We set small flat parts on line pallets by hand, and the work is slow and hard to staff. We want an enclosed automatic assembly cell for a dry indoor factory floor. Heights are from the floor.

1. Six cells a year. Middle price: uptime matters more than the last saving.
2. With conveyors fitted and everything shut, it fits 4.2 m by 2.6 m and 2.4 m high. The mass is at most 1,300 kg.
3. Parts weigh up to 5 kg. They are 180 to 200 mm long, up to 45 mm wide and 30 mm high, with a smooth flat top.
4. Parts arrive from the right on two levels, carried at 992 and 1,172 mm, 460 mm apart between centres, at 8 m/min or more.
5. Our pallets are 200 x 280 x 12 mm, with two bushed holes for 10 mm pins, 90 mm apart. They run on twin belts at 178 mm centres, at 10 m/min or more. They pass along the left side at 935 and 385 mm. A third line leaves at the rear right at 935 mm.
6. The cell places a part on a pallet and a small label on the part every 12 seconds. These labels come on 14 mm tape, on a 76 mm core, in rolls up to 330 mm across.
7. Loads on the rear line get a printed label from above.
8. Sample parts can be taken out at the front without opening a main door.
9. People outside can see the work but can't reach moving parts: openings to ISO 13857, doors locked during motion, emergency stops on each working side.
10. Supplies are 400 V three-phase, 4 kVA at most, and air at 6 bar.
11. If power fails, neither the lifting axis nor a held part may drop.

**Design reasoning**

## What the stations demand

All picks and places are vertical, on level surfaces. The worst part weighs 5 kg, or 49 N. I put the robot's axis at x 1508, y 892 mm from the cell's front left corner. The pick on the low part belt is then 787 mm away. The label is 898 mm away, so its cup stands 130 mm out from the tool's axis, which then reaches 768 mm.

The tool must lift a 30 mm part over the high belt's cleats, whose tips are 1,210 mm up. It must also come down to a pallet whose top is at 947 mm.

| Choice | Taken | Alternative, and why it loses |
|---|---|---|
| Handling | Four-axis SCARA, arms of 300 and 500 mm | A gantry with the same tool needs 1,375 by 615 mm of travel, with posts among belts and tracks. A six-axis arm adds two axes that vertical picks don't use. |
| Walls | Clear sheet in slotted profile | Mesh with 12 to 20 mm openings needs 120 mm more distance to the hazard. |
| Low belt's opening | Fixed shrouds | A light curtain needs 1,600 mm/s x 0.32 s = 512 mm. The tool picks 72 mm inside the wall's outer face. |

## A stiff table within the mass limit

The top is steel, 1,020 x 1,770 x 20 mm, and weighs 283 kg. At 40 mm it would add another 283 kg and break the 1,300 kg limit. Six 110 mm square legs with 4 mm walls carry it. The controls stand on a plate inside the closed frame.

Feeder, part belts and rear track stand on their own welded supports, so they can be built and tested apart.

## Four axes and their margins

Shoulder and elbow share one cartridge design: a frameless motor, a hollow shaft, a size 25 strain-wave set and a crossed-roller bearing. With the flexspline held, the ratios are 81 and 51.

| Axis | Needed | Available |
|---|---|---|
| Shoulder | 9 kg m² (estimate) x 15 m/s² / 0.8 m = 169 N m | 178 N m peak, 82 rated; 60 rpm x 81 = 4,860 of 4,900 rpm |
| Elbow | 7 kg x 0.5 m x 15 m/s² = 53 N m, plus the arm's own inertia | 100 N m peak, 51 rated; 90 rpm x 51 = 4,590 rpm |
| Lift | 7 kg x 9.81 = 69 N to hold | 250 N rated, 750 peak; brake 1 N m x 1.5 x 2π / 0.02 m = 471 N |
| Roll | Part inertia about 0.02 kg m² | 0.64 N m x 12.25 = 7.8 N m before losses, 7 rated |

The shoulder has little to spare, so the controller keeps to 15 m/s² with more than 2 kg on the cups. Both arm joints' margins await measured inertias, with the motors' rotors included. If they fall short, the controller must accelerate more gently.

Lift and roll share one 20 mm screw-spline shaft with two rotary nuts. The lift brake holds the shaft's height only while the roll axis also stands still: the load tries to turn the shaft with 69 N x 0.02 m / 2π = 0.22 N m. So the shaft between the two roll belts has a brake like the lift's, which holds 1 N m x 56 / 16 teeth = 3.5 N m at the roll axis. It stands on that shaft's housing, under the hose and the tool's lead, and comes off when the belts are tensioned. The travel is 376 mm between buffers. A pin and two buffers stop each arm joint 4° past the controller's limit.

## Holding the part

Four 40 mm cups at 0.8 bar of vacuum hold 402 N. With a friction of 0.5, (402 − 49) x 0.5 = 176 N resists sliding, against 5 kg x 15 m/s² = 75 N. The cups stand in a row and leave 5 mm a side at the foot of a belt pocket. A 10 mm cup at 130 mm reach takes the labels. All five share one vacuum line, so the robot carries one thing at a time. Idle cups draw in air through their 4 mm bores, so each cup needs a check valve to keep the 0.8 bar; the model has none yet.

## Moving parts, pallets and labels

Thirteen 5 kg parts on a cleated belt drag with about 190 N at a friction of 0.3. The drum motor pulls 10 N m / 0.036 m = 278 N.

Seven loaded pallets of 6.8 kg drag with 140 N. A track motor gives 6 N m / 0.019 m = 316 N. Each track belt has its own spring, which pushes the idler out with 300 N, or 150 N a strand. At the station two pins locate the pallet, and a cylinder lifts it 2 mm off its belts. The line's pallets must each get four guide pins that run between the rails, a 40 x 45 mm notch in the tail for the stop, and a tag for the read head. The buyer hasn't agreed to this yet.

A stepper-driven capstan pulls the label tape over a peel blade. A print-and-apply unit on a 60 mm mast labels the rear line. A fixed plate stands at 925 mm between side and rear tracks. Nothing in the model moves a pallet across it, and a pane shuts the side tracks' rear ends. A transfer unit and openings in that pane must be added, once the buyer has settled the pallets' route.

A narrow lane drops samples 42 mm onto the floor of a glazed drawer, which pulls out 300 mm. Its coded switch stops the cell.

## Closing the low opening

A clear shroud covers each belt run at the wall, 15 mm beyond the cleat tips. ISO 13857 asks 120 mm of distance for that gap. Each shroud is 190 mm long and the cleats stand 61 mm apart. Past the outermost cleat at least 129 mm remain. A fixed pane closes the opening above the upper shroud.

A cleat entering the upper shroud makes a nip, so a sensor looks across the mouth and stops the cell. It has one channel and guards only that nip. One fault would leave fingers unguarded, so a fixed tunnel must keep hands away from the mouth.

## Materials and processes for six a year

| Pieces | Material | Process and what it asks |
|---|---|---|
| Table, stands | S235 tube and plate | Sawn, laser-cut, welded; no tooling |
| Robot base | Grey iron | Sand-cast: 2° draft, one core, machined faces |
| Arms | A356 aluminium | Sand-cast: 6 mm walls, 2.5 mm machining stock |
| Arm cover | ABS | Vacuum-formed: 3° draft, rounded edges |
| Pod, arm caps, feeder head, valve box | PA12 | Powder-printed, no mould |
| Housings, pulleys | 6061 aluminium | Turned; belt grooves milled |
| Guard bars | 6063 profile | Sawn, drilled, tapped |
| Panes, doors | Polycarbonate, 6 and 8 mm | Routed; wall panes have room to grow |
| Shrouds | PET, 5 mm | Laser-cut, bent hot |

Motors, reducers, bearings, belts, cylinders, print engine, locks and controls are bought.

## Cables through the joints

A 10 mm power bundle, an 8 mm signal bundle and a 4 mm hose pass through a 22 mm bore in both arm joints. A tube fixed to the inner arm shields them from the fast shaft. The bundles are tied only at the table and at the outer arm's junction, which spreads the twist.

The vacuum supply branches off ahead of the dump valve, so a stop doesn't release the part.

## Building and reaching it again

The table is welded, painted and fitted with controls. The joint cartridges are built on the bench, then the robot is assembled and bolted down from above. Tracks follow. Once the guard posts stand, the units on their own stands go in, and the wall infill slides down between the posts.

Two doors reach the reels and one reaches the labeller and robot. A pane comes out upward once the rails over it are lifted.

## Check against the brief

| Target | Verdict |
|---|---|
| Space | Met: 3.80 x 2.27 x 2.40 m, drawer and doors shut; the guard takes all the height allowed, so post and floor tolerances have to be worked out |
| Mass | Estimated at 1,170 kg; to be weighed |
| 5 kg part | Grip met by sum only with check valves in the cups; shoulder and elbow margins to be tested |
| Part height | Met: 10 mm over the high cleats at the controller's limit |
| Belt heights and speeds | Met: part belts at 992 and 1,172 mm, 460 mm apart, pallet belts at 935 and 385 mm; 9.3 and 11.9 m/min at rated motor speed, against 8 and 10. The pallets' route isn't complete. |
| 12 second cycle | To be tested; the robot is held to 250 mm/s near the guard's openings |
| Labels, samples | Provided; a 76 mm hub with 16 mm between 370 mm discs takes the rolls; peeling and the drop into the drawer to be tested |
| ISO 13857 | **Missed** over the high belt, round the front tracks and at the rear track's exit. The belts' outer ends run outside the guard, within reach. Fixed tunnels must cover both part belts and the tracks from the cell's walls to the line's guards; their lengths have to be worked out. Met over the open top: the lift shaft rises to 1.87 m less than 100 mm inside the wall. Behind a 2.1 m wall the standard would ask 600 mm; behind this one, at 2.4 m, it asks none for hazards up to 2.0 m. |
| Locks and stops | Met for doors and stops: three locked doors; stops at left, front, rear and infeed end. The sample drawer isn't locked, but opening it stops the cell. A hand covers 512 mm in the arm's 0.32 s, so the drawer needs a lock unless its reach and stopping time are shown to be safe. |
| Supplies | The air parts are chosen for 6 bar. Power: 2.5 kW for the servos + 24 V x 40 A = 3.5 kW; power factor to be tested: it must be at least 3.5 / 4 = 0.88, with line chokes on the drives if they fall short |
| Power failure | Lift met by sum: its brake holds 471 N against 69 N, and the roll brake 3.5 N m against 0.22 N m. The vacuum hold needs the cups' check valves, then a test. |
| Price, uptime | Not costed; wearing parts' lives have to be worked out |

Shoulder and elbow have no brakes: their drives must stop them, in about 0.32 s (9 kg m² x 6.28 rad/s / 178 N m). The arm can reach past the right wall, so the controller's safe zones keep the tool inside.

## Hands can still get in

The model that follows doesn't yet have the tunnels, the cups' check valves, the transfer unit or the pane openings asked for above. They hold up its release. Space and mass must be checked again with them.

design.py (build123d, millimetres) builds the pieces and their assembly, and ends with product, the parts list, where each made piece names the folder of its shop programs. Part 1 of 7:

FILE: design.py
"""Enclosed SCARA assembly cell: table, robot, pallet tracks, cleated belts, reel feeder, labeller and guard."""

from functools import cache
from math import acos, asin, atan2, ceil, cos, degrees, hypot, pi, radians, sin, sqrt, tan

from build123d import *


def grid(xs, ys, zs):
    return [(x, y, z) for x in xs for y in ys for z in zs]


def both(v):
    return -v, v


UP, DOWN, RIGHT, LEFT, BACK, FRONT = (0, 0, 1), (0, 0, -1), (1, 0, 0), (-1, 0, 0), (0, 1, 0), (0, -1, 0)
PITCH = {3: 0.5, 4: 0.7, 5: 0.8, 6: 1, 8: 1.25, 10: 1.5, 12: 1.75, 16: 2}  # ISO coarse threads
SENSOR_PITCH = {6: 0.75, 8: 1, 12: 1}  # fine threads of barrel sensors, M8 and M12 to IEC 60947-5-2
CLEAR = {3: 3.4, 4: 4.5, 5: 5.5, 6: 6.6, 8: 9, 10: 11, 12: 13.5}  # ISO 273 medium
BEARINGS = {"6801": (12, 21, 5, 14.9), "6001": (12, 28, 8, 17.1), "6202": (15, 35, 11, 21.4), "6807": (35, 47, 7, 39.5)}  # bore, outside, width, inner ring
LEAD_IN = 0.4  # chamfer on the edges of turned pieces
SLIP = 0.04  # play of a pilot in its seat, and the glue line of a bonded bearing ring
TIGHT, DOWEL_TIGHT = 0.04, 0.03  # interference of a press fit, and of a dowel in its reamed hole
DOWEL_PLAY, DOWEL_SLOT = 0.02, 2  # of two dowels one slips into a reamed hole, the other into a slot that is so much longer than wide
EDGE_BREAK = 0.3  # on the cut edges of plates and panels that a hand meets
SHAFT_OVER = 0.01  # bearing seats are ground to m5
TABLE_Z = 850

# Table
TABLE_X, TABLE_Y, TABLE_PLATE = (1190, 2210), (0, 1770), 20
TABLE_CORNER = 2  # radius on the plate's upright corners
LEG, LEG_WALL, LEG_FOOT, FOOT_PLATE = 110, 4, 60, 16
LEG_XS, LEG_YS = (1245, 2130), (80, 885, 1690)
TABLE_RAIL, TABLE_RAIL_WALL, RAIL_INSET = 60, 5, 12  # the rails lie behind the panels
RAIL_ZS = (LEG_FOOT + FOOT_PLATE + 10 + TABLE_RAIL / 2, TABLE_Z - TABLE_PLATE - TABLE_RAIL / 2)
END_SPAN, SIDE_SPAN, RAIL_SCREW = LEG_XS[1] - LEG_XS[0] - LEG, LEG_YS[1] - LEG_YS[0] - LEG, 90
PANEL_THICK, PANEL_Z = 1.5, (64, TABLE_Z - TABLE_PLATE - 8)
SHELF_X, SHELF_Y, SHELF_THICK, SHELF_CORNER, SHELF_ZS = (910, 1190), (25, 1752), 20, 20, (TABLE_Z, 300)
GUSSET_YS, GUSSET_THICK, GUSSET_LONG, GUSSET_TOE, GUSSET_HIGH, GUSSET_SCREWS = (45, 885, 1725), 12, 275, 130, (215, 160), (-60, -200)
FIXTURE, FIXTURE_AT, FIXTURE_SCREWS = (250, 380, 25), [(1838, 413), (1850, 1125)], both(150)
TRANSFER, TRANSFER_AT, TRANSFER_Z, TRANSFER_POSTS, TRANSFER_TUBE = (390, 210, 20), (1485, 1580), 905, grid(both(150), (-70, 50), [0]), (20, 5)
# Controls in the table
BACK_PLATE, FLOOR_SHEET, VENT, VENTS = 5, 2, (200, 6), [(200, z) for z in range(600, 750, 15)]
UNITS = {"Servo controller": (-170, 520, 300, 260, 170), "Power supply": (60, 560, 80, 130, 120), "Safety unit": (190, 560, 130, 110, 110),  # x, z, width, height, depth
         "Cell controller": (-170, 260, 260, 120, 90), "Valve block": (80, 300, 140, 100, 70), "Air unit": (240, 300, 90, 170, 70),
         "Motor contactors": (110, 422, 90, 70, 110), "Dump valve": (335, 300, 60, 110, 70)}
BUTTON_Z, PANEL_HOLE, PORT_Z, PORT_D = 700, 22.5, 200, 25.5
CONSOLE, CONSOLE_AT, CONSOLE_SCREWS, CONSOLE_NECK = (300, 100, 40), (-90, 590), grid(both(130), [0], [0]), 40
SWITCH_X, AIR_X, LEFT_PORT, BACK_WAYS = -200, -100, -250, ((300, 700), (0, 190), (-338, 280), (-250, 710))
EARTH_BAR, EARTH_X, EARTH_ZS, EARTH_SCREWS, STUD_HOLE = 10, -345, (420, 560), both(45), (0, 480, CLEAR[5])
CABLE_HOLES = {"robot": (1508, 831, 40), "column": (1848, 1382, 30), "rear": (1900, 1449, 14), "lane": (1320, 470, 14), "reader": (1335, 1292, 14),
               "low": (2070, 185, 14), "high": (1900, 645, 14), "drawer": (1450, 150, 14), "lock": (2040, 1625, 14),
               "low sensors": (2070, 640, 14), "high sensors": (2000, 1085, 14), "stop": (1680, 130, 14)}  # x, y, diameter

# Robot. Heights are taken from the table top.
ROBOT_AT = (1508, 892)
INNER_ARM, OUTER_ARM = 300, 500
SHOULDER_POSE, ELBOW_POSE, TOOL_POSE = -154, -65, -51
SHOULDER_HOME, SCREW_LEAD = -180, 20
DRAFT, CAST_STOCK, CAST_WALL = 2, 2.5, 6
FOOT_SIDE, FOOT_CORNER, FOOT_HIGH = 240, 30, 22
COLUMN_D, COLUMN_WALL, COLUMN_TOP, COLUMN_DECK = 210, 8, 335, 16
FOOT_BOLTS, BOLT_SEAT, BOLT_SEAT_FROM, BOLT_SEAT_ROUND = grid(both(95), both(95), [0]), 18, 85, 8  # the heads lie on the foot's milled corners
FOOT_DOWELS, FOOT_DOWEL_SEAT = [(106, 62, 0), (-106, -62, 0)], 7.98  # grey iron bears less interference than steel
FOOT_DOWEL, FOOT_SLOT_DEEP = (8, 20), 12
HUMP_X, HUMP_WIDE, HUMP_Z, HUMP_TOE = 172, 140, (165, 285), (85, 95)
HATCH_WIDE, HATCH_HIGH, HATCH_Z = 90, 66, 225
HATCH_SCREWS = grid([HUMP_X], both(54), (HATCH_Z - 42, HATCH_Z + 42))

# Joint cartridge, the same at shoulder and elbow: z = 0 under the flexspline, output toward +z
CARTRIDGE_FLANGE, CARTRIDGE_PILOT, CARTRIDGE_BODY = 140, 110, 104
CARTRIDGE_SEAT, CARTRIDGE_RIM, CARTRIDGE_END, END_CAP = -14, 8, -70, 6  # one bore in the rim centres the flexspline and the output bearing
MOUNT_SINK, MOUNT_HEAD_Z = 11, 2
STATOR_D, STATOR_BORE, STATOR_Z, MAGNET_Z = 85, 51, (-62, -24), (-56, -30)
SHAFT_D, SHAFT_BORE, SHAFT_MIDDLE, SHAFT_COLLAR, SHAFT_NOSE, SHAFT_TAIL, SHAFT_TOP = 35, 26, 39, 43, 33, -88, 25.5
FRONT_BEARING, REAR_BEARING, SEAL_Z, SEAL_WIDE, INNER_SEAL = -20, -73, -11, 7, 40  # the inner seal sits in the wave generator and runs on the cable tube
GEAR_Z, GENERATOR_Z, OUTPUT_Z, OUTPUT_D, OUTPUT_WEB = 22, (10, 33), 34, 86, 10  # size 25 strain-wave set
SPLINE_PILOT, SPLINE_SCREWS = 3, (2, 75)  # the bearing's inner ring centres the circular spline, and two screws keep it there
KEY_WIDE, KEY_LONG, KEY_SUNK, KEY_Z = 4, 12, 1.5, 12
ROLLER_TOP, CABLE_TUBE, CABLE_TUBE_WALL, CABLE_TUBE_Z = 21, 24, 1, (-92, 47)
MOUNT_BOLTS, RING_BOLTS, OUTPUT_BOLTS, CAP_BOLTS, ENCODER_BOLTS = (6, 126), (12, 101), (12, 75), (4, 94.5), (3, 58)
ENCODER_D, ENCODER_HIGH, STATOR_LEAD = 65, 12, 37
SHOULDER_RATIO, ELBOW_RATIO = 80, 50
SHOULDER_Z = COLUMN_TOP - CARTRIDGE_SEAT
# End stops: a pin in the inner arm meets one of two buffers on the cartridge's rim, 4 degrees past the controller's limits
STOP_R, STOP_PIN, STOP_PIN_Z, JOINT_BUFFER, BUFFER_STUD, BUFFER_ANGLES = 63, (10, 35), 11, (14, 14), (8, 12), (150, 20)
STOP_MEETS = degrees(2 * asin((STOP_PIN[0] + JOINT_BUFFER[0]) / 4 / STOP_R))
SHOULDER_SWING, ELBOW_SWING = round(BUFFER_ANGLES[0] - STOP_MEETS, 1), round(180 - BUFFER_ANGLES[1] - STOP_MEETS, 1)

# Inner arm
BEAM_R, BEAM_Z, BEAM_EDGE = (84, 86), (358, 432), 10
HUB_R, HUB_Z, SKIRT_R, SKIRT_TOP = 89, (338, 444), 75, 378
ARM_PAD, ARM_OPENING, ARM_CAP, ARM_CAP_HIGH, ARM_CAP_BOLTS = 356, 120, 160, 10, (4, 138)
ELBOW_RELIEF, ELBOW_RELIEF_Z, SCREW_SPOT = 112, 427, 92

# Outer arm
TUB_R, TUB_Z, TUB_FLOOR, TUB_EDGE, ELBOW_SKIRT = (82, 64), (470, 535), 477, 8, 436
ELBOW_Z = TUB_Z[0] + CARTRIDGE_SEAT
COVER_STEP, COVER_TOP, COVER_EDGE, COVER_WALL, COVER_DRAFT = 570, 610, 14, 2, 3
COVER_SEAM, COVER_ROOF = 0.5, 1.7  # the cover stands on its pillars, clear of the rim; its roof comes off the tool thinner than its walls
COVER_FACE = COVER_TOP + 0.1  # what is screwed on the roof sits on the upper limit of its thickness
POD_X, POD_WIDE, POD_HIGH, POD_WALL = 176, 44, 20, 2
SEAM, COVER_SEAM_X, CAP_SEAM_X = (2, 0.4), 50, 5  # a fine line crosses the cover's roof and the arm's caps
POD_LONG, POD_SCREWS, POD_LEAD = 100, both(43), (-39, 12)
BOARD_SIZE, BOARD_SCREWS, BOARD_Z, BOARD_BUTTON, BOARD_LAMP = (72, 32, 1.6), [(-31, -11), (31, 11)], 4, (20, -6), (6, -9)
TUBES = {"hose": ((441, 6), 24, 915), "wire": ((424, -30), 20, 938)}  # place, diameter, top
TUBE_WALL, TUBE_PORT = 2, 580
QUILL_D, QUILL_BORE, QUILL_Z, COLLAR_D, COLLAR_HIGH, WIPER_D, WIPER_HIGH, WIPER_HOLE = 20, 10, (371, 965), 50, 28, 62, 5, 40
USER_SOCKET = (436, 0)
# Collar and tool are the lift's end stops: each is locked on the hardened quill by a dog-point screw in a seat
DOG_SCREW, DOG_POINT, DOG_SEAT, COLLAR_SCREW, QUILL_FLAT = (8, 16), (5.5, 4), (5.6, 2.5), 7, 1
UNION_THREAD, UNION_PITCH = 12, 1.5  # in the top of the quill's bore
# Lift and roll drives
DECK_Z, DECK_R, DECK_START = (519, 527), (71, 53), 100
DECK_BOLTS = [(x, side * y) for x, y in ((125, 60), (325, 53), (440, 49)) for side in both(1)]
DECK_DOWELS, DECK_DOWEL = [(132.5, 60), (447.5, -49)], (4, 16)  # they keep the screw nut in line with the spline nut; the one far from the nuts has the slot
TOOLING_HOLES = grid((175, 330), [0], [TUB_Z[0]])
PILLARS = [(x, side * y) for x, y in ((115, 40), (335, 32)) for side in both(1)]
JUNCTION_X, JUNCTION_WIDE, JUNCTION_TOP, JUNCTION_SCREWS = (102, 138), 52, 585, grid([120], both(15), [DECK_Z[0]])
BELT_PITCH, BELT_WIDE, BELT_BACK, TOOTH_FACE = 5, 9, 1.7, 10  # HTD 5M
GROOVE_DEEP, GROOVE_R, GROOVE_FLANK, TOOTH_ROUND = 2.2, 1.55, 10, 0.5  # HTD 5M groove: depth, bottom radius, flank angle, and the tip radius that clears the belt tooth's root
ROLL_TEETH, LIFT_TEETH = (16, 56), (24, 36)
ROLL_CENTRES, LIFT_CENTRES = 115.6, 324.9  # belts 420-5M and 800-5M
COUNTER_X, ROLL_MOTOR_X, LIFT_MOTOR_X = OUTER_ARM - ROLL_CENTRES, OUTER_ARM - 2 * ROLL_CENTRES, OUTER_ARM - LIFT_CENTRES
LEVELS = (482, 494.5, 506.5)  # underside of the teeth: roll output, roll input, lift
SERVO_SIDE, SERVO_FLANGE, SERVO_LONG, SERVO_PILOT, SERVO_BOLTS, SERVO_SHAFT, SERVO_REACH = 60, 7, 70, 50, (4, 70), 14, 30  # 60 mm servo flange
MOTOR_PLATE, MOTOR_SLOTS = ((-32, 38), 96, 6), grid(both(18), both(40), [0])
NUT_D, NUT_RING, NUT_FLANGE, NUT_BOLTS, PULLEY_BOLTS, NOSE_PAD = 40, 56, 72, (4, 64), (4, 30), 468  # BNS 2020 screw-spline
NUT_FLANGE_THICK, NUT_RING_HIGH, SCREW_NUT_HIGH = 6, 22, 30
COUNTER_PILOT, COUNTER_BOLTS, COUNTER_Z, COUNTER_TRAVEL = 34, (3, 48), (523, 555), 1.5  # it shifts so far each way, to tension the belt
BRAKE_D, BRAKE_Z, BRAKE_BOLTS, BRAKE_SQUARE, PINION_FLANGE = 70, (486, 502), (3, 61), 12, 8  # the brake hangs from the motor plate, and shifts with it
BRAKE_HUB, BRAKE_FLANGE = (16, 2, 11), 9  # a second brake stands on the counter housing's flange, and holds the roll axis; its hub's diameter, collar and height
# The quill's collar lands on a buffer on a sleeve that stands on the deck; a buffer on the tool meets the spline nut
SLEEVE_Z, SLEEVE_D, SLEEVE_NECK, SLEEVE_BORE, BUFFER_RING, DOWN_RINGS = (DECK_Z[1] + NUT_FLANGE_THICK, 564, 612), 74, 34, 24, 3, 3
# Tool. At -0.8 bar its four part cups hold 402 N, which with 5 kg leaves 176 N against sliding; their row fits an infeed's pocket with 5 to spare a side.
# The small cup takes the labels, 32 inside its reach.
TOOL_REACH, TOOL_Z, TOOL_HUB, TOOL_ARM, TOOL_TIP, TOOL_CHANNEL, TOOL_SCREW = 130, (356, 383), 40, 16, 11, 8.5, 21
CUP_HIGH, CUP_NIPPLE, PART_CUP, LABEL_CUP, CUP_XS, TOOL_X = 13, 5, 40, 10, (-63, -21, 21, 63), (-81, 148)
LIFT_DOWN, LIFT_UP = QUILL_Z[1] - COLLAR_HIGH - SLEEVE_Z[2] - DOWN_RINGS * BUFFER_RING, NOSE_PAD - NUT_RING_HIGH - BUFFER_RING - TOOL_Z[1]

# Twin-belt pallet tracks and the sample lane. A track runs along its own x from the driven shaft.
RAIL_WIDE, RAIL_HIGH, RAIL_WALL, GAUGE = 40, 36, 3, 178
FORK_BODY, FORK_SPIGOT, FORK_CHEEK, FORK_THROAT, FORK_ROUND, FORK_SCREW = 40, 35, 5, 21, 5.5, 58
TRACK_SHAFT, TRACK_SHAFT_UNDER, TRACK_BELT_WIDE, TRACK_BELT = 12, 0.02, 25, 2  # the shafts slide through pulleys and bearings, whose rings are then bonded
# Take-up: with its screw eased, the idler's fork slides so far each way, and a spring in the rail tensions the belt with 300 N
FORK_TRAVEL, TAKE_UP_SPRING, SPRING_SEAT, SPRING_PIN = 5, (10, 20, 77), 6, 8
SPRING_END = FORK_BODY + FORK_SPIGOT - SPRING_SEAT + TAKE_UP_SPRING[2]
SHAFT_STUB, PULLEY_CROWN = -RAIL_WIDE / 2 - 30, 0.2  # the crown keeps a flat belt in the middle
TRACK_SEAT, TRACK_FLANGE = 20.99, (23, 1.1)  # N7 seat and flange of an F6801 bearing
BETWEEN_BEARINGS = RAIL_WIDE - 2 * FORK_CHEEK - 2 * TRACK_FLANGE[1]
SHAFT_FLATS = {"idler": [both(5)], "lane": [(SHAFT_STUB, -RAIL_WIDE / 2 - 2), both(5)], "cross": [(SHAFT_STUB, -RAIL_WIDE / 2 - 2), both(5), (GAUGE - 5, GAUGE + 5)]}
TRACK_X, TRACK_END, TRACK_ZS, SIDE_CENTRES = 1059, 1720, (915, 365), 1920
REAR_AT, REAR_CENTRES = (1725, 1582, TRACK_ZS[0]), 2000
LANE_X, LANE_END, LANE_Z, LANE_CENTRES = 1262, 690, 920, 920
RISER_STATIONS, RISER_LONG, RISER_SCREWS, RISER_TOP = (150, 1280), 60, both(35), 8
BRIDGE_STATIONS, BRIDGE_LONG, BRIDGE_THICK, BRIDGE_BOLTS = (565, 1730), 130, 25, grid(both(25), both(50), [0])
POST_SIDE, POST_WALL, POST_PLATE, POST_FOOT = 80, 3, 10, 160
LANE_FEET, LANE_FOOT_SCREW, LANE_ANGLE = (520, 120), 48, (50, 80, 6, 40)
GEAR_MOTOR_WIDE, GEAR_MOTOR_SCREWS = 44, [(30, -9), (30, 9)]
PALLET, PALLET_Y, PALLET_PINS = (200, 280, 12), 1010, both(45)
PALLET_BUSH = (10.1, 18)  # bore and outside of a DIN 179 bush
PALLET_GUIDES = grid(both((GAUGE - RAIL_WIDE) / 2 - 5.2), both(115), [0])  # pins that run between the rails
STOP_Y, STATION_SCREWS, LIFT_STROKE, STOP_STROKE = PALLET_Y - PALLET[1] / 2 - 10, both(42), 20, 12
PALLET_RISE, LOCATING_PLATE = 2, (110, 200, 10)  # the lift takes the pallet so far off the belts
PALLET_NOTCH, PALLET_TAG = (40, 45), (8, 4)  # the stop rises into the notch in a pallet's tail, ahead of the next one
PALLET_SENSOR = (TRACK_X, STOP_Y + 38)  # it sees the pallet arrive at the stop, and its notch go by
PALLET_Z = TRACK_ZS[0] + RAIL_HIGH / 2 + TRACK_BELT
READER, READER_AT, READER_SCREWS = (92, 45, 85), (1262, 1292), grid(both(30), [0], [0])
TAMP_SENSOR = (2040, REAR_AT[1])  # it stops the rear track with a pallet under the tamp

# Cleated infeed belts: near drum's x, middle y and axis height of each
INFEEDS = {"low": (2085, 395, 955), "high": (1900, 855, 1135)}
DRUM_CENTRES, DRUM_D, DRUM_WALL, DRUM_WIDE, DRUM_AXLE = 800, 70, 5, 336, 15
MOTOR_FLATS, BELT_TAKE_UP, ANCHOR_IN = 12, 8, 60
DRUM_CROWN, CAM_D, CAM_THICK = 0.5, 30, 4  # the motor's crown centres the belt; an eccentric at each end of the idler bears on the stand's lug and sets the tension
# At the pick pocket one sensor stops the belt on the leading cleat, and one sees the part; places from the near drum
INDEX_SENSORS, INDEX_PLATE, INDEX_SCREWS = [(3, 55), (33, 46)], ((-10, 55), (-10, 66), 5), grid((20, 40), [0], [0])
INFEED_INSIDE, CHEEK_THICK, CHEEK_HIGH = 340, 6, 74
INFEED_BELT, INFEED_BELT_WIDE, CLEATS, CLEAT_HIGH, CLEAT_THICK = 2, 330, 30, 38, 8
BED_X, BED_THICK, BED_FLANGE, BED_SCREWS = (45, 755), 4, 45, (90, 400, 710)
INFEED_LEG, INFEED_LEG_WALL, LEG_DROP, INFEED_BRACE = 40, 2, 105, 215  # the legs end 30 under the cleats, clear of a finger
INFEED_LEGS = {"low": (190, 765), "high": (375, 765)}  # from the near drum
LUG, LUG_SCREWS = (INFEED_LEG, 5, -175, 20), both(10)  # width, thickness, from and to height
# Fixed guards to ISO 13857 shut the low belt's way to the robot. A clear shroud covers each run where it passes the wall, and a pane fills the opening up to the header.
# Wherever the belt stands, three cleats close the upper shroud and two or more the lower one
SHROUD_LONG, SHROUD_THICK, SHROUD_GAP, SHROUD_CORNER, SHROUD_PLAY = 190, 5, 15, 4, 2  # the gap is over the cleats, the play round the stand's lugs
SHROUD_EDGE, SHROUD_ROW, SHROUD_SCREWS, SHROUD_HOLE = 12, 25, both(60), 6.5  # its flanges' edges and screws lie so far from the cheeks' middle
SHROUD_BACK, SHROUD_NOTCH = DRUM_D / 2 + INFEED_BELT + CLEAT_HIGH + SHROUD_GAP + SHROUD_THICK, LUG[0] + 2 * SHROUD_PLAY
SHROUDS = [(INFEED_LEGS["low"][0], 1), (INFEED_LEGS["low"][0] - (SHROUD_NOTCH + SHROUD_LONG) / 2, -1)]  # middle and side: over the belt astride the near lugs, under it next to them
# A sensor looks across the belt just ahead of the upper shroud, and stops it before a cleat draws a finger in
MOUTH_PLATE_X = SHROUDS[0][0] + SHROUD_LONG / 2 + SHROUD_PLAY - INDEX_PLATE[0][0]

# Reel feeder and its stand
STAND_XS, STAND_YS, STAND_TUBE, STAND_WALL = (345, 800), (477, 883, 1289), 50, 3
STAND_TOP, STAND_DECK, STAND_FOOT, STAND_TOE, STAND_RAILS = 1000, 6, (62, 78), 70, (150, 555, 969)
PLINTH_X, PLINTH_Y, PLINTH_HIGH, PLINTH_SHEET = (320, 825), (530, 1245), 85, 2
PLINTH_POSTS = grid((410, 735), (590, 1225), [0])
PLINTH_TOP = STAND_TOP + PLINTH_HIGH
HEAD_X, HEAD_Y, HEAD_Z, HEAD_CORNER, HEAD_WALL, HEAD_TOE = (633, 767), (900, 1196), (1130, 1260), 20, 6, 45
HEAD_SCREWS, HEAD_HATCH = grid((695, 750), (965, 1175), [PLINTH_TOP]), ((945, 1185), (1146, 1250))
HEAD_HATCH_SCREWS = [(HEAD_X[1], y, 1138) for y in (990, 1140)]
TAPE_X, TAPE_Z, TAPE_ROOM, DISC_THICK = 613, 1160, 16, 3
CAPSTAN_Y, CAPSTAN_D, CAPSTAN_WIDE, ROLLER_D, ROLLER_LONG, GUIDE_Y = 1160, 124, 18, 24, 54, 1088
SUPPLY_AT, SUPPLY_D, TAKE_UP_AT, TAKE_UP_D, REEL_CORE, REEL_BOLTS = (339, 1155), 370, (1539, 1162), 230, 76, (3, 56)
REEL_ARM_X, REEL_ARM_THICK, SUPPLY_FOOT, TAKE_UP_FOOT = 629, 10, (545, 615), (1200, 1240)
PICK_BED, PICK_BED_SCREWS, PICK_Y = (35, (806.5, 1050), 10), (950, 1020), 820
BED_DROP, BED_GROOVE, BED_RIBS, RIB_PITCH = 0.3, (3, 1, 50), 6, 3.6  # the label lies on narrow PTFE-coated ribs, just under the blade's top
PEEL_WIDE, PEEL_YS, PEEL_BEVEL, PEEL_NOSE, PEEL_SCREWS = 26, (765, 805), 15, 0.5, (771, 783)
PEEL_FOOT, RETURN_AT = (735, 790), (750, 1133)
HOLD_DOWN_AT = (RETURN_AT[0], TAPE_Z + ROLLER_D / 2)  # this roller lays the tape flat on the blade
PINCH_D, NIP = 25, 0.5  # the rubber is squeezed so far against the capstan
# The pinch roller's lever turns on the guide roller's screw. A spring presses the nip with 40 N, and a finger on the tail opens it
LEVER, LEVER_GAP, LEVER_OPENS, NIP_SPRING_AT, NIP_SPRING, NIP_SEAT = (108, 20, 10), 0.3, 4.8, 94, (5, 7), 3
NIP_SPRING_Z = (PLINTH_TOP + 3.2, TAPE_Z - ROLLER_D / 2 - LEVER[1] / 2 + NIP_SEAT)
DRAG_SPRING = (13, 19, 3)
REEL_COVER, REEL_MAGNET, LINER_SLOT = 1.5, (12, 3), (3, 8)  # magnets hold each reel's outer disc, which pulls off by hand; the liner's end tucks into the slot
MAGNET_SEATS = (11.9, 12.1)  # pressed into the acetal core, bonded into the aluminium one
FEEDER_WAY, TAKE_UP_WAY, SENSOR_WAY = (720, 1120), (680, 1222), (655, PICK_Y)  # for the cables
STEPPER_BOLTS, STEPPER_PILOT, STEPPER_SHAFT = (4, 28), 22, 8  # 42 mm planetary head

# Print-and-apply labeller. Its plates lie in their own XY, with y the height over the floor.
COLUMN_AT, MAST_D, MAST_WALL, MAST_TOP = (1848, 1382), 60, 4, 1648
SOCKET_D, SOCKET_HIGH, SOCKET_FLANGE, SOCKET_BOLTS = 80, 50, (130, 12), (4, 106)
CLAMP_WIDE, CLAMP_Y, CLAMP_HIGH, CLAMP_CORNER, CLAMP_SLIT, CLAMP_ZS = 80, (-54, 47), 76, 10, 5, (1160, 1528)
CLAMP_SCREWS, CLAMP_BOLTS = grid([-CLAMP_WIDE / 2], [-41], (18, 58)), grid(both(28), [CLAMP_Y[1]], [CLAMP_HIGH / 2])
CASE_Y, CASE_FACE, CASE_SHEET = COLUMN_AT[1] + CLAMP_Y[1], 4, 2
CASE_X, CASE_Z, CASE_NOTCH = (1740, 2063), (1157, 1670), (1984, 1528)
CASE_POSTS = [(1762, 1645), (1962, 1645), (2041, 1503), (1762, 1425), (1762, 1182), (1995, 1172)]
CHASSIS_Y, CHASSIS_THICK, CHASSIS_X, CHASSIS_Z = 1524, 10, (1703, 2140), (1154, 1700)
HOOD_X, HOOD_Z, HOOD_DEEP, HOOD_SHEET, HOOD_BAR, HOOD_MOUTH = (1708, 2045), (1158, 1698), 196, 1.5, 20, 230
ENGINE_X, ENGINE_Z, ENGINE_DEEP, ENGINE_SCREWS = (1840, 2064), (1185, 1395), 165, [(1900, 1240), (2000, 1350)]
ROLL_AT, ROLL_D, ROLL_WIDE = (1860, 1545), 250, 60
LABEL_UNIT, LABEL_UNIT_SCREWS = ((1800, 1990), (1270, 1400), 55), [(1810, 1335), (1980, 1335)]
TAMP_X, TAMP_SIZE, TAMP_Z, TAMP_STROKE, TAMP_SCREWS = 2102, (64, 85), (1400, 1820), 250, [(2102, 1420), (2102, 1460)]
PAD, PAD_Z = (70, 70, 15), ENGINE_Z[0]  # the pad's face is level with the engine's peel edge
VALVE_BOX_X, VALVE_BOX_Z, VALVE_BOX_DEEP, VALVE_BOX_SCREWS = (2070, 2180), (1482, 1711), 110, [(2076, 1520), (2076, 1660)]
MAST_WAY, ENGINE_WAY, TAMP_WAY, WALL_WAY, BOX_WAY = 1450, (1785, 1380), (2108, 1590), (1490, 1440), 2120  # for cables and hoses
TAMP_VALVE, TAMP_VALVE_SCREWS = ((2088, 2132), (1510, 1560), 50), [(2110, 1520), (2110, 1550)]
LATCH_AT, LATCH_SCREWS = (1948, 1590), both(35)
HOOD_HOLES, CHASSIS_HOLE, MAST_HOLE, CLAMP_HOLES = [(1558, 1230), (1558, 1265)], (1720, 1377), 1297, (15, 20)  # spare holes, for sensor brackets

# Guard: 30 mm profile with slots only where panes go in. Places are those of the bars' middles.
BAR, SLOT_WIDE, SLOT_LIP, SLOT_DEEP, CORE_BORE, CORE_TAP, KEY_HOLE = 30, 6.6, 2.2, 9, 5, 20, 5.5
PANE, PANE_OFF, POST_CAP = 6, BAR / 2 + 2, 3
PANE_IN, PANE_TOP, PANE_SNUG = SLOT_DEEP - 1.5, SLOT_DEEP - 3.5, SLOT_DEEP - 0.25  # a pane stands on its slot's floor, with 3 of room across and 3.5 upward for 35 K; the tunnel's small ones fit closely
# Where two bars meet a third on one line, the second has a quick connector at that end, which is tightened from the side
QUICK_ENDS, BARREL_D, BARREL_IN, BARREL_SCREW = {"Bay rail": 1, "Bay edge rail": 1, "Track header": 1, "Short mullion": 0, "Wing edge rail": 0, "Infeed header": 0}, 9, 18, 10
GUARD_HIGH = 2400  # behind it ISO 13857 asks no distance for hazards up to 2000
LEFT_X, BAY_X, RIGHT_X, END_X = 15, 675, 2195, 2805
FRONT_Y, NOTCH_Y, REAR_Y, MULLION_Y = 15, 1115, 1755, 885
WING_X = RIGHT_X + BAR
FLOOR_Z, SILL_Z, MID_Z, TOP_Z = BAR / 2, TABLE_Z + BAR / 2, 1770, GUARD_HIGH - BAR / 2
JAMB_X, TRACK_HEADER_Z = 735, 1005  # in line with the tunnel's roof, so that a pallet passes with a part as high as the cleats
TUNNEL_XS, TUNNEL_ZS, TUNNEL_Y = (1220, 1550), (895, 1005), -483  # the track header runs on to the tunnel, clear of the pallets
INFEED_JAMBS, INFEED_HEADER_Z = (195, 595, 655, 1055), 1250
END_HEADER_Z, END_MULLION_Y, TIE_ZS = 1075, 1440, (1000, 1950)
GUARD_FEET = grid([RIGHT_X], (FRONT_Y, NOTCH_Y, REAR_Y) + INFEED_JAMBS, [0]) + grid(TUNNEL_XS, [FRONT_Y], [0])
# Doors: both panes of the left wall, for the reels, and one at the rear, for the labeller and the robot. They turn on pivots in the rails
DOOR_THICK, DOOR_GAP, DOOR_HEEL, DOOR_RISE, DOOR_PLAY, REAR_DOOR_X, FINGER_HOLE = 8, 3, 20, 4, 1, 1620, 20
DOOR_Z, PIVOT_IN, PIVOT_BUSH, DOOR_OPENS = (SILL_Z + MID_Z - DOOR_PLAY) / 2, DOOR_GAP + DOOR_HEEL, (6, 8, 11), (139.8, 139.8, 162.6)
DOOR_REACH = [MULLION_Y - FRONT_Y - BAR / 2 - PIVOT_IN] * 2 + [RIGHT_X - REAR_DOOR_X - PIVOT_IN]  # from the pivot to the bar that carries the lock
LOCK_RISE, LOCK_SIZE, LOCK_SCREWS, STRIKE_SCREWS = 60, ((-50, 12), both(45), (0, 22)), both(30), grid([-36], both(20), [0])
DRAWER_SWITCH_AT, DRAWER_SWITCH, DRAWER_SWITCH_SCREWS, DRAWER_MAGNET_Y = (1450, 11.5), (60, 22, 40), grid(both(20), [0], [0]), -11
DRAWER_TRAVEL, DRAWER_BUFFER, DRAWER_BUFFER_Y, DRAWER_STOP = 300, (15, 20), -20, 30  # the buffer unscrews, to take the drawer out
RIB_HIGH, RIB_LONG, RIB_IN, DOOR_STOPS = 50, 815, 64, (410, -380)  # clear ribs frame each door and the rear pane's free edge; stops back the doors' free corners
BLANK_SCREWS, BLANK_FOOT, UNDER_BELT_Z = (960, 1160), 5, 1030  # clear panes close the unused rear way, and the room under the high belt
STOP_BOX, STOP_BOX_NECK, STOP_BOX_SCREWS, STOP_BOX_AT = (30, 90, 28), 8, both(32), (1080, 1680, 1200)  # emergency stops: z between the side doors, x on the front sill, y at the infeeds' ends
EDGE, FLAT, CORNER, TEE = (0,), (0, 180), (0, 90), (0, 90, 180)  # the sides that have a slot


# ---------------------------------------------------------------- features
def facing(point, way):
    return Plane(origin=point, z_dir=way).location


def bolt_circle(count, d, z, start=0, centre=(0, 0)):
    turns = [radians(start + 360 * k / count) for k in range(count)]
    return [(centre[0] + d / 2 * cos(a), centre[1] + d / 2 * sin(a), z) for a in turns]


def blind(size, engaged):
    """Depth of a blind tapped hole for a screw that goes in so far."""
    return ceil(engaged + 3 * PITCH[size] + 0.5)


def block(xs, ys, zs, mode=Mode.ADD):
    with Locations((min(xs), min(ys), min(zs))):
        Box(*(max(v) - min(v) for v in (xs, ys, zs)), align=Align.MIN, mode=mode)


def pegs(points, way, d, length, mode=Mode.ADD):
    with Locations(*[facing(p, way) for p in points]):
        Cylinder(d / 2, length, align=(Align.CENTER, Align.CENTER, Align.MIN), mode=mode)


def drill(points, way, d, depth):
    pegs(points, way, d, depth, Mode.SUBTRACT)


def drill_to_point(points, way, d, depth):
    """Shallow blind holes that end in the drill's cone."""
    drill(points, way, d, depth)
    with Locations(*[facing(Vector(p) + Vector(way) * depth, way) for p in points]):
        Cone(d / 2, 0, 0.3 * d, align=(Align.CENTER, Align.CENTER, Align.MIN), mode=Mode.SUBTRACT)


def countersink(points, way, size, depth):
    """Holes for ISO 10642 screws, with the heads flush."""
    drill(points, way, CLEAR[size], depth)
    with Locations(*[facing(p, way) for p in points]):
        Cone(1.12 * size, size / 2, 0.62 * size, align=(Align.CENTER, Align.CENTER, Align.MIN), mode=Mode.SUBTRACT)


def dowel_seats(dowels, d, thick, slot_deep):
    """In a plate from z = 0 to thick: a hole for the second dowel, and for the first a slot that points at it."""
    far, near = (Vector(q[0], q[1], thick) for q in dowels)
    drill([near], DOWN, d + DOWEL_PLAY, thick)
    with BuildSketch(Plane(far, x_dir=near - far, z_dir=UP)) as sketch:
        SlotCenterToCenter(DOWEL_SLOT, d + DOWEL_PLAY)
    extrude(sketch.sketch, slot_deep, dir=DOWN, mode=Mode.SUBTRACT)


def polygon(outline, plane=Plane.XY, radius=0):
    with BuildSketch(plane) as sketch:
        with BuildLine():
            Polyline(*outline, close=True)
        make_face()
        if radius:
            fillet(sketch.vertices(), radius)
    return sketch.sketch


def prism(outline, low, high, plane=Plane.XY, radius=0, mode=Mode.ADD):
    extrude(polygon(outline, plane.offset(low), radius), high - low, dir=plane.z_dir, mode=mode)


def rectangle(xs, ys):
    return [(xs[0], ys[0]), (xs[1], ys[0]), (xs[1], ys[1]), (xs[0], ys[1])]


def turn(outline, edge=LEAD_IN, mode=Mode.ADD):
    """Revolves (radius, z) points, listed anticlockwise, about Z; square outer corners get a lead-in."""
    points = []
    for a, b, c in zip(outline[-1:] + outline, outline, outline[1:] + outline[:1]):
        come, go = Vector(b) - Vector(a), Vector(c) - Vector(b)
        if edge and b[0] > 0 and min(come.length, go.length) > 3 * edge and come.normalized().cross(go.normalized()).Z > 0.99:
            points += [tuple(Vector(b) - come.normalized() * edge)[:2], tuple(Vector(b) + go.normalized() * edge)[:2]]
        else:
            points.append(b)
    revolve(polygon(points, Plane.XZ), Axis.Z, mode=mode)


def stepped(outside, inside=None, edge=LEAD_IN):
    """A turned body from (diameter, from z, to z) steps, listed upward, outside and inside."""
    inside = inside or [(0, outside[0][1], outside[-1][2])]
    rise = lambda steps: [(d / 2, z) for d, low, high in steps for z in (low, high)]
    turn(rise(outside) + rise(inside)[::-1], edge)


def blend(p, heights, least, most, radius):
    """Rounds a casting's circular corners that lie at these heights, between two radii."""
    circles = p.edges().filter_by(GeomType.CIRCLE).filter_by(Plane.XY).filter_by(lambda edge: round(edge.center().Z, 2) in heights)
    fillet(circles.filter_by(lambda edge: least < edge.radius < most), radius)


def capsule(r0, r1, length, z=0):
    """The outline round a circle r0 at the origin and a circle r1 at x = length."""
    a = asin((r0 - r1) / length)
    (px, py), (qx, qy) = (r0 * sin(a), r0 * cos(a)), (length + r1 * sin(a), r1 * cos(a))
    with BuildSketch(Plane.XY.offset(z)) as sketch:
        with BuildLine():
            Line((px, -py), (qx, -qy))
            ThreePointArc((qx, -qy), (length + r1, 0), (qx, qy))
            Line((qx, qy), (px, py))
            ThreePointArc((px, py), (-r0, 0), (px, -py))
        make_face()
    return sketch.sketch


def box_tube(w, h, wall, length, radius=None):
    """Hollow section along Z; steel has corners of twice its wall."""
    radius = 2 * wall if radius is None else radius
    prism(rectangle(both(w / 2), both(h / 2)), 0, length, radius=radius)
    prism(rectangle(both(w / 2 - wall), both(h / 2 - wall)), 0, length, radius=max(radius - wall, 0), mode=Mode.SUBTRACT)


def band(r0, r1, centres, thickness, width):
    """An endless belt on wheels of radii r0 and r1, centred on z = 0."""
    extrude(capsule(r0 + thickness, r1 + thickness, centres, -width / 2), width)
    extrude(capsule(r0, r1, centres, -width / 2), width, mode=Mode.SUBTRACT)


def seam(x, top):
    wide, deep = SEAM
    block((x - wide / 2, x + wide / 2), both(100), (top - deep, top), Mode.SUBTRACT)


# ---------------------------------------------------------------- standard parts
def socket(z, across, depth):
    extrude(polygon([p[:2] for p in bolt_circle(6, across * 1.155, 0)], Plane.XY.offset(z)), depth, dir=DOWN, mode=Mode.SUBTRACT)


@cache
def cap_screw(d, length):
    """ISO 4762."""
    head, key = {3: (5.5, 2.5), 4: (7, 3), 5: (8.5, 4), 6: (10, 5), 8: (13, 6), 10: (16, 8), 12: (18, 10)}[d]
    with BuildPart() as p:
        stepped([(d, -length, 0), (head, 0, d)], edge=0)
        socket(d, key, d * 0.55)
    return p.part


@cache
def button_screw(d, length):
    """ISO 7380."""
    head, key = {3: (5.7, 2), 4: (7.6, 2.5), 5: (9.5, 3), 6: (10.5, 4), 8: (14, 5)}[d]
    with BuildPart() as p:
        turn([(0, -length), (d / 2, -length), (d / 2, 0), (head / 2, 0), (head / 2, 0.1 * d), (0.42 * d, 0.55 * d), (0, 0.55 * d)], edge=0)
        socket(0.55 * d, key, d * 0.35)
    return p.part


@cache
def flush_screw(d, length):
    """ISO 10642."""
    with BuildPart() as p:
        turn([(0, -length), (d / 2, -length), (d / 2, -0.62 * d), (1.12 * d, 0), (0, 0)], edge=0)
        socket(0, {3: 2, 4: 2.5, 5: 3, 6: 4, 8: 5, 12: 8}[d], d * 0.35)
    return p.part


@cache
def set_screw(d, length):
    """ISO 4026."""
    with BuildPart() as p:
        turn([(0, -length), (0.38 * d, -length), (d / 2, 0.12 * d - length), (d / 2, 0), (0, 0)], edge=0)
        socket(0, d / 2, d / 2)
    return p.part


@cache
def dog_screw():
    """ISO 4028."""
    (d, length), (tip, long) = DOG_SCREW, DOG_POINT
    with BuildPart() as p:
        stepped([(tip, -length, long - length), (d, long - length, 0)])
        socket(0, d / 2, d / 2)
    return p.part


@cache
def tapping_screw(length):
    with BuildPart() as p:
        turn([(0, -length), (0.3, -length), (1.45, 2.3 - length), (1.45, 0), (2.75, 0), (2.75, 1.4), (1.8, 2.4), (0, 2.4)], edge=0)
    return p.part


@cache
def nut(d, across, height):
    with BuildPart() as p:
        prism([q[:2] for q in bolt_circle(6, across * 1.155, 0)], 0, height)
        drill([(0, 0, 0)], UP, d, height)
    return p.part


@cache
def ring(bore, outside, height, edge=0):
    with BuildPart() as p:
        stepped([(outside, 0, height)], [(bore, 0, height)], edge)
    return p.part


@cache
def insert(d, length):
    """Heat-set brass insert; its hole is 1 wider than its thread."""
    with BuildPart() as p:
        stepped([(d + 1, -length, 0)], [(d, -length, 0)], 0)
    return p.part


@cache
def grommet(hole, wall, bore):
    """For a sheet from z = 0 to wall."""
    with BuildPart() as p:
        stepped([(hole + 1.5, -1.5, 0), (hole, 0, wall), (hole + 5, wall, wall + 2)], [(bore, -1.5, wall + 2)], 0)
    return p.part


def dowel(d, length):
    return ring(0, d, length, d / 10)


def inner_ring(kind):
    bore, _, width, land = BEARINGS[kind]
    return ring(bore, land, width, 0.3)


def outer_ring(kind):
    _, outside, width, land = BEARINGS[kind]
    return ring(land + 0.1, outside, width, 0.3)


# ---------------------------------------------------------------- table
@cache
def make_table_leg():
    with BuildPart() as p:
        box_tube(LEG, LEG, LEG_WALL, TABLE_Z - TABLE_PLATE - LEG_FOOT - 2 * FOOT_PLATE)
    return p.part


def leg_end(thread):
    with BuildPart() as p:
        prism(rectangle(both(LEG / 2), both(LEG / 2)), 0, FOOT_PLATE, radius=2 * LEG_WALL)
        drill([(0, 0, 0)], UP, thread, FOOT_PLATE)
    return p.part


@cache
def make_leg_plate():
    return leg_end(16)


@cache
def make_leg_head():
    return leg_end(12)


def table_rail(span):
    """Tapped in its top (+y) for a floor, and in its outer face (+x) for a panel."""
    with BuildPart() as p:
        box_tube(TABLE_RAIL, TABLE_RAIL, TABLE_RAIL_WALL, span)
        drill(grid([0], [TABLE_RAIL / 2], (RAIL_SCREW, span - RAIL_SCREW)), FRONT, 5, TABLE_RAIL_WALL)
        drill(grid([TABLE_RAIL / 2], [0], (RAIL_SCREW / 2, span - RAIL_SCREW / 2)), LEFT, 5, TABLE_RAIL_WALL)
    return p.part


@cache
def make_table_end_rail():
    return table_rail(END_SPAN)


@cache
def make_table_side_rail():
    return table_rail(SIDE_SPAN)


def table_sides():
    """Middle, outward direction and span of each bay of the frame: front, rear, inner, two left, two right."""
    x, (y0, y1, y2), (left, right) = sum(LEG_XS) / 2, LEG_YS, LEG_XS
    ends = [((x, y0 + RAIL_INSET), FRONT, END_SPAN), ((x, y2 - RAIL_INSET), BACK, END_SPAN), ((x, y1), FRONT, END_SPAN)]
    sides = [((at, y), way, SIDE_SPAN) for at, way in ((left + RAIL_INSET, LEFT), (right - RAIL_INSET, RIGHT)) for y in ((y0 + y1) / 2, (y1 + y2) / 2)]
    return ends + sides


def floor_screws(z):
    return grid(both((LEG_XS[1] - LEG_XS[0]) / 2 - RAIL_INSET), both(SIDE_SPAN / 2 - RAIL_SCREW), [z])


@cache
def make_table_floor():
    """Closes a bay from below; cooling air enters past its ends"""
    with BuildPart() as p:
        prism(rectangle(both((LEG_XS[1] - LEG_XS[0]) / 2), both(SIDE_SPAN / 2 - 3)), 0, FLOOR_SHEET, radius=3)
        drill(floor_screws(0), UP, CLEAR[5], FLOOR_SHEET)
    return p.part


def panel_screws(span):
    return grid(both(span / 2 - RAIL_SCREW / 2), RAIL_ZS, [0])


def panel(span, thick=PANEL_THICK, holes=(), vents=()):
    """Lies flat, with y the height over the floor; holes are (x, y, diameter)."""
    with BuildPart() as p:
        prism(rectangle(both(span / 2 - 6), PANEL_Z), 0, thick, radius=3)
        drill(panel_screws(span), UP, CLEAR[5], thick)
        for x, y, d in holes:
            drill([(x, y, 0)], UP, d, thick)
        for x, y in vents:
            with BuildSketch():
                with Locations((x, y)):
                    SlotOverall(*VENT)
            extrude(amount=thick, mode=Mode.SUBTRACT)
    return p.part


@cache
def make_front_panel():
    return panel(END_SPAN, holes=[STUD_HOLE])


@cache
def make_rear_panel():
    return panel(END_SPAN, holes=[STUD_HOLE, (0, BUTTON_Z, PANEL_HOLE), (SWITCH_X, BUTTON_Z, PANEL_HOLE), (SWITCH_X, PORT_Z, PORT_D), (AIR_X, PORT_Z, PANEL_HOLE),
                                  (*CONSOLE_AT, CONSOLE_NECK + 1), *[(CONSOLE_AT[0] + x, CONSOLE_AT[1], CLEAR[5]) for x, *_ in CONSOLE_SCREWS]], vents=VENTS)


@cache
def make_left_panel():
    return panel(SIDE_SPAN, holes=[STUD_HOLE, (LEFT_PORT, PORT_Z, PORT_D)])


@cache
def make_right_panel():
    return panel(SIDE_SPAN, holes=[STUD_HOLE, (0, BUTTON_Z, PORT_D)])


def unit_screws(name):
    x, z, wide, high, _ = UNITS[name]
    return [(x + side * (wide / 2 - 15), z + side * (high / 2 + 8), BACK_PLATE) for side in both(1)]


@cache
def make_back_plate():
    return panel(END_SPAN, BACK_PLATE, [(x, y, 5) for name in UNITS for x, y, _ in unit_screws(name)] + [(*at, 60) for at in BACK_WAYS] + [(EARTH_X, z + dz, 5) for z in EARTH_ZS for dz in EARTH_SCREWS])


@cache
def control_unit(name):
    x, z, wide, high, deep = UNITS[name]
    with BuildPart() as p:
        prism(rectangle(both(wide / 2), both(high / 2)), 0, deep, radius=4)
        block(both(wide / 2 - 4), both(high / 2 + 16), (0, 2))
        drill([(a - x, b - z, 0) for a, b, _ in unit_screws(name)], UP, CLEAR[5], 2)
    return p.part

@cache
def earth_bar():
    with BuildPart() as p:
        block(both(EARTH_BAR / 2), both(EARTH_SCREWS[1] + 7), (0, EARTH_BAR))
        drill(grid([0], EARTH_SCREWS, [0]), UP, CLEAR[5], EARTH_BAR)
    return p.part


@cache
def panel_device(head, high, neck, deep, bore=0):
    """A button, switch or gland whose threaded neck goes through a panel at z = 0."""
    with BuildPart() as p:
        stepped([(neck, -deep, 0), (neck + 7, 0, high * 0.6), (head, high * 0.6, high)], [(bore, -deep, high)])
    return p.part


@cache
def console():
    """Screen, start, reset and door-release buttons, mode key and the pendant's socket."""
    long, high, deep = CONSOLE
    with BuildPart() as p:
        prism(rectangle(both(long / 2), both(high / 2)), 0, deep, radius=6)
        block((-135, -35), both(30), (deep - 1, deep), Mode.SUBTRACT)
        pegs(grid(range(0, 121, 40), [22], [deep]) + [(60, -22, deep)], UP, 28, 10)
        pegs([(0, 0, 0)], DOWN, CONSOLE_NECK, 10)
        drill(CONSOLE_SCREWS, UP, 5, 18)
    return p.part


@cache
def levelling_foot(d, pad, stem):
    with BuildPart() as p:
        turn([(0, 0), (d / 2, 0), (d / 2, pad / 2), (16, pad), (12, pad), (12, pad + 12), (8, pad + 12), (8, stem), (0, stem)], 1)
        drill(grid([0], both(d / 2 - 12), [0]), UP, CLEAR[8], pad)  # floor anchors
    return p.part


@cache
def make_table_plate():
    on_top = lambda points, at=(0, 0): [(at[0] + q[0], at[1] + q[1], TABLE_PLATE) for q in points]
    with BuildPart() as p:
        prism(rectangle(TABLE_X, TABLE_Y), 0, TABLE_PLATE, radius=TABLE_CORNER)
        countersink(grid(LEG_XS, LEG_YS, [TABLE_PLATE]), DOWN, 12, TABLE_PLATE)
        drill(on_top(FOOT_BOLTS, ROBOT_AT), DOWN, 12, TABLE_PLATE)
        dowel_seats(on_top(FOOT_DOWELS, ROBOT_AT), FOOT_DOWEL[0], TABLE_PLATE, FOOT_SLOT_DEEP)
        drill(on_top(GUARD_FEET), DOWN, CLEAR[6], TABLE_PLATE)
        drill(on_top(TRANSFER_POSTS, TRANSFER_AT) + on_top(bolt_circle(*SOCKET_BOLTS, 0, 45), COLUMN_AT), DOWN, 8, TABLE_PLATE)
        drill([q for at in FIXTURE_AT for q in on_top(grid([0], FIXTURE_SCREWS, [0]), at)], DOWN, 8, TABLE_PLATE)
        drill(on_top(grid([LANE_X + LANE_FOOT_SCREW], LANE_FEET, [0])) + on_top(READER_SCREWS, READER_AT), DOWN, 6, TABLE_PLATE)
        drill(on_top(DRAWER_SWITCH_SCREWS, DRAWER_SWITCH_AT), DOWN, 5, TABLE_PLATE)
        drill(on_top([TAMP_SENSOR]), DOWN, 12, TABLE_PLATE)
        for x, y, d in CABLE_HOLES.values():
            drill([(x, y, TABLE_PLATE)], DOWN, d, TABLE_PLATE)
    return p.part


def gusset(high):
    with BuildPart() as p:
        prism([(0, 0), (-GUSSET_LONG, 0), (-GUSSET_LONG, -15), (-GUSSET_TOE, -high), (0, -high)], 0, GUSSET_THICK)
        drill(grid(GUSSET_SCREWS, [0], [GUSSET_THICK / 2]), FRONT, 6, blind(6, 10))
    return p.part


@cache
def make_upper_gusset():
    return gusset(GUSSET_HIGH[0])


@cache
def make_lower_gusset():
    return gusset(GUSSET_HIGH[1])


def shelf_screws(z):
    return grid([SHELF_X[1] + x for x in GUSSET_SCREWS], GUSSET_YS, [z])


@cache
def make_shelf():
    (x0, x1), (y0, y1), c = SHELF_X, SHELF_Y, SHELF_CORNER
    with BuildPart() as p:
        prism([(x0 + c, y0), (x1, y0), (x1, y1), (x0 + c, y1), (x0, y1 - c), (x0, y0 + c)], 0, SHELF_THICK)
        countersink(shelf_screws(SHELF_THICK), DOWN, 6, SHELF_THICK)
        drill(grid([TRACK_X + x for x in RISER_SCREWS], [TRACK_END - s for s in RISER_STATIONS], [0]), UP, 8, SHELF_THICK)
        drill(grid([TRACK_X + x for x in STATION_SCREWS], (PALLET_Y, STOP_Y), [0]), UP, 6, SHELF_THICK)
        drill([(TRACK_X, (PALLET_Y + STOP_Y) / 2, 0)], UP, 20, SHELF_THICK)
        drill([(*PALLET_SENSOR, 0)], UP, 8, SHELF_THICK)
        drill(grid(BLANK_SCREWS, [y1], [SHELF_THICK / 2]), FRONT, 5, blind(5, 10))
    return p.part


@cache
def make_fixture_plate():
    wide, long, thick = FIXTURE
    with BuildPart() as p:
        block(both(wide / 2), both(long / 2), (0, thick))
        countersink(grid([0], FIXTURE_SCREWS, [thick]), DOWN, 8, thick)
    return p.part


@cache
def make_transfer_plate():
    long, wide, thick = TRANSFER
    with BuildPart() as p:
        block(both(long / 2), both(wide / 2), (0, thick))
        countersink([(x, y, thick) for x, y, _ in TRANSFER_POSTS], DOWN, 8, thick)
    return p.part


@cache
def make_transfer_post():
    with BuildPart() as p:
        round_tube(*TRANSFER_TUBE, TRANSFER_Z - TABLE_Z)
    return p.part


# ---------------------------------------------------------------- robot: base
def drafted(outline, half):
    """An outline in XZ, drawn to both sides of the parting with draft."""
    with BuildPart() as p:
        extrude(polygon(outline, Plane.XZ, 10), half, taper=DRAFT)
        fillet(p.edges().group_by(Axis.Y)[0], 4)
        mirror(about=Plane.XZ)
    return p.part


def base_skin():
    r, s, c = COLUMN_D / 2, FOOT_SIDE / 2, FOOT_SIDE / 2 - FOOT_CORNER
    with BuildPart() as p:
        prism([(s + 2, 0), (s, c), (c, s), (-c, s), (-s, c), (-s - 2, 0), (-s, -c), (-c, -s), (c, -s), (s, -c)], -5, FOOT_HIGH + 5, radius=12)
        turn([(0, -5), (160, -5), (160, FOOT_HIGH - 4), (r, FOOT_HIGH + 1), (0, FOOT_HIGH + 1)], 0, Mode.INTERSECT)
        with BuildSketch(Plane.XZ):
            with BuildLine():
                Polyline((r, 60), (r, COLUMN_TOP + 5), (0, COLUMN_TOP + 5), (0, 0), (s - 3, 0), (s - 3, FOOT_HIGH + 1))
                RadiusArc((s - 3, FOOT_HIGH + 1), (r, 60), 64)
            make_face()
        revolve(axis=Axis.Z)
        add(drafted([(60, HUMP_TOE[1]), HUMP_TOE, (HUMP_X + 4.5, HUMP_Z[0]), (HUMP_X + 4.5, HUMP_Z[1]), (60, HUMP_Z[1])], HUMP_WIDE / 2))
        on_column = lambda edge: all(abs(hypot(*tuple(edge @ u)[:2]) - r) < 0.05 for u in (0, 0.5, 1))
        fillet(p.edges().filter_by(GeomType.CIRCLE, reverse=True).filter_by(on_column).filter_by(lambda edge: abs(edge.center().Y) > 1), 4)
        # the core forms the foot's underside; the stock on the top is a low roof, for draft
        prism([(130, -3), (130, COLUMN_TOP + 2), (0, COLUMN_TOP + 4.5), (-130, COLUMN_TOP + 2), (-130, -3)], -200, 200, Plane.YZ, mode=Mode.INTERSECT)
    return p.part


def base_room(prints=0):
    r, deck = COLUMN_D / 2 - COLUMN_WALL, COLUMN_TOP - COLUMN_DECK
    bore, low, high = CARTRIDGE_PILOT / 2 - 3, -5 - prints, COLUMN_TOP + 5 + prints
    with BuildPart() as p:
        turn([(0, low), (r - 10, low), (r - 10, 15), (r, 35), (r, deck - 8), (r - 8, deck), (bore, deck), (bore, high), (0, high)], 0)
        add(drafted([(40, HUMP_TOE[1] + 12), (HUMP_TOE[0] - 2, HUMP_TOE[1] + 12), (HUMP_X - 11, HUMP_Z[0] + 4), (HUMP_X - 11, HUMP_Z[1] - 8), (40, HUMP_Z[1] - 8)], HUMP_WIDE / 2 - 8))
        add(drafted(rectangle((HUMP_X - 30, HUMP_X + 18 + prints), (HATCH_Z - HATCH_HIGH / 2, HATCH_Z + HATCH_HIGH / 2)), HATCH_WIDE / 2))
    return p.part


@cache
def make_robot_base():
    with BuildPart() as p:
        add(base_skin())
        add(base_room(), mode=Mode.SUBTRACT)
        block((-200, HUMP_X), both(200), (0, COLUMN_TOP), Mode.INTERSECT)
        drill([(0, 0, COLUMN_TOP)], DOWN, CARTRIDGE_PILOT, COLUMN_DECK + 1)
        drill(bolt_circle(*MOUNT_BOLTS, COLUMN_TOP), DOWN, 6, COLUMN_DECK + 1)
        drill(FOOT_BOLTS, UP, CLEAR[12], FOOT_HIGH + 1)
        for sx, sy, _ in grid(both(1), both(1), [0]):
            seat = rectangle(sorted((sy * (BOLT_SEAT_FROM - BOLT_SEAT_ROUND), sy * FOOT_SIDE)), (BOLT_SEAT, BOLT_SEAT + 2 * BOLT_SEAT_ROUND + 0.05))
            prism(seat, *sorted((sx * BOLT_SEAT_FROM, sx * FOOT_SIDE)), Plane.YZ, BOLT_SEAT_ROUND, Mode.SUBTRACT)
        drill(FOOT_DOWELS, UP, FOOT_DOWEL_SEAT, 13)
        drill(HATCH_SCREWS, LEFT, 4, 12)
    return p.part


@cache
def make_base_hatch():
    with BuildPart() as p:
        prism(rectangle(both(61), both(49)), 0, 2, radius=6)
        drill([(y, z - HATCH_Z, 0) for _, y, z in HATCH_SCREWS], UP, CLEAR[4], 2)
    return p.part


@cache
def battery_pack():
    with BuildPart() as p:
        prism(rectangle(both(28), both(17)), -17, 0, radius=4)
    return p.part


# ---------------------------------------------------------------- robot: joint cartridge
def buffer_seats(*angles):
    return [q for angle in angles for a in both(angle) for q in bolt_circle(1, 2 * STOP_R, CARTRIDGE_RIM, a)]
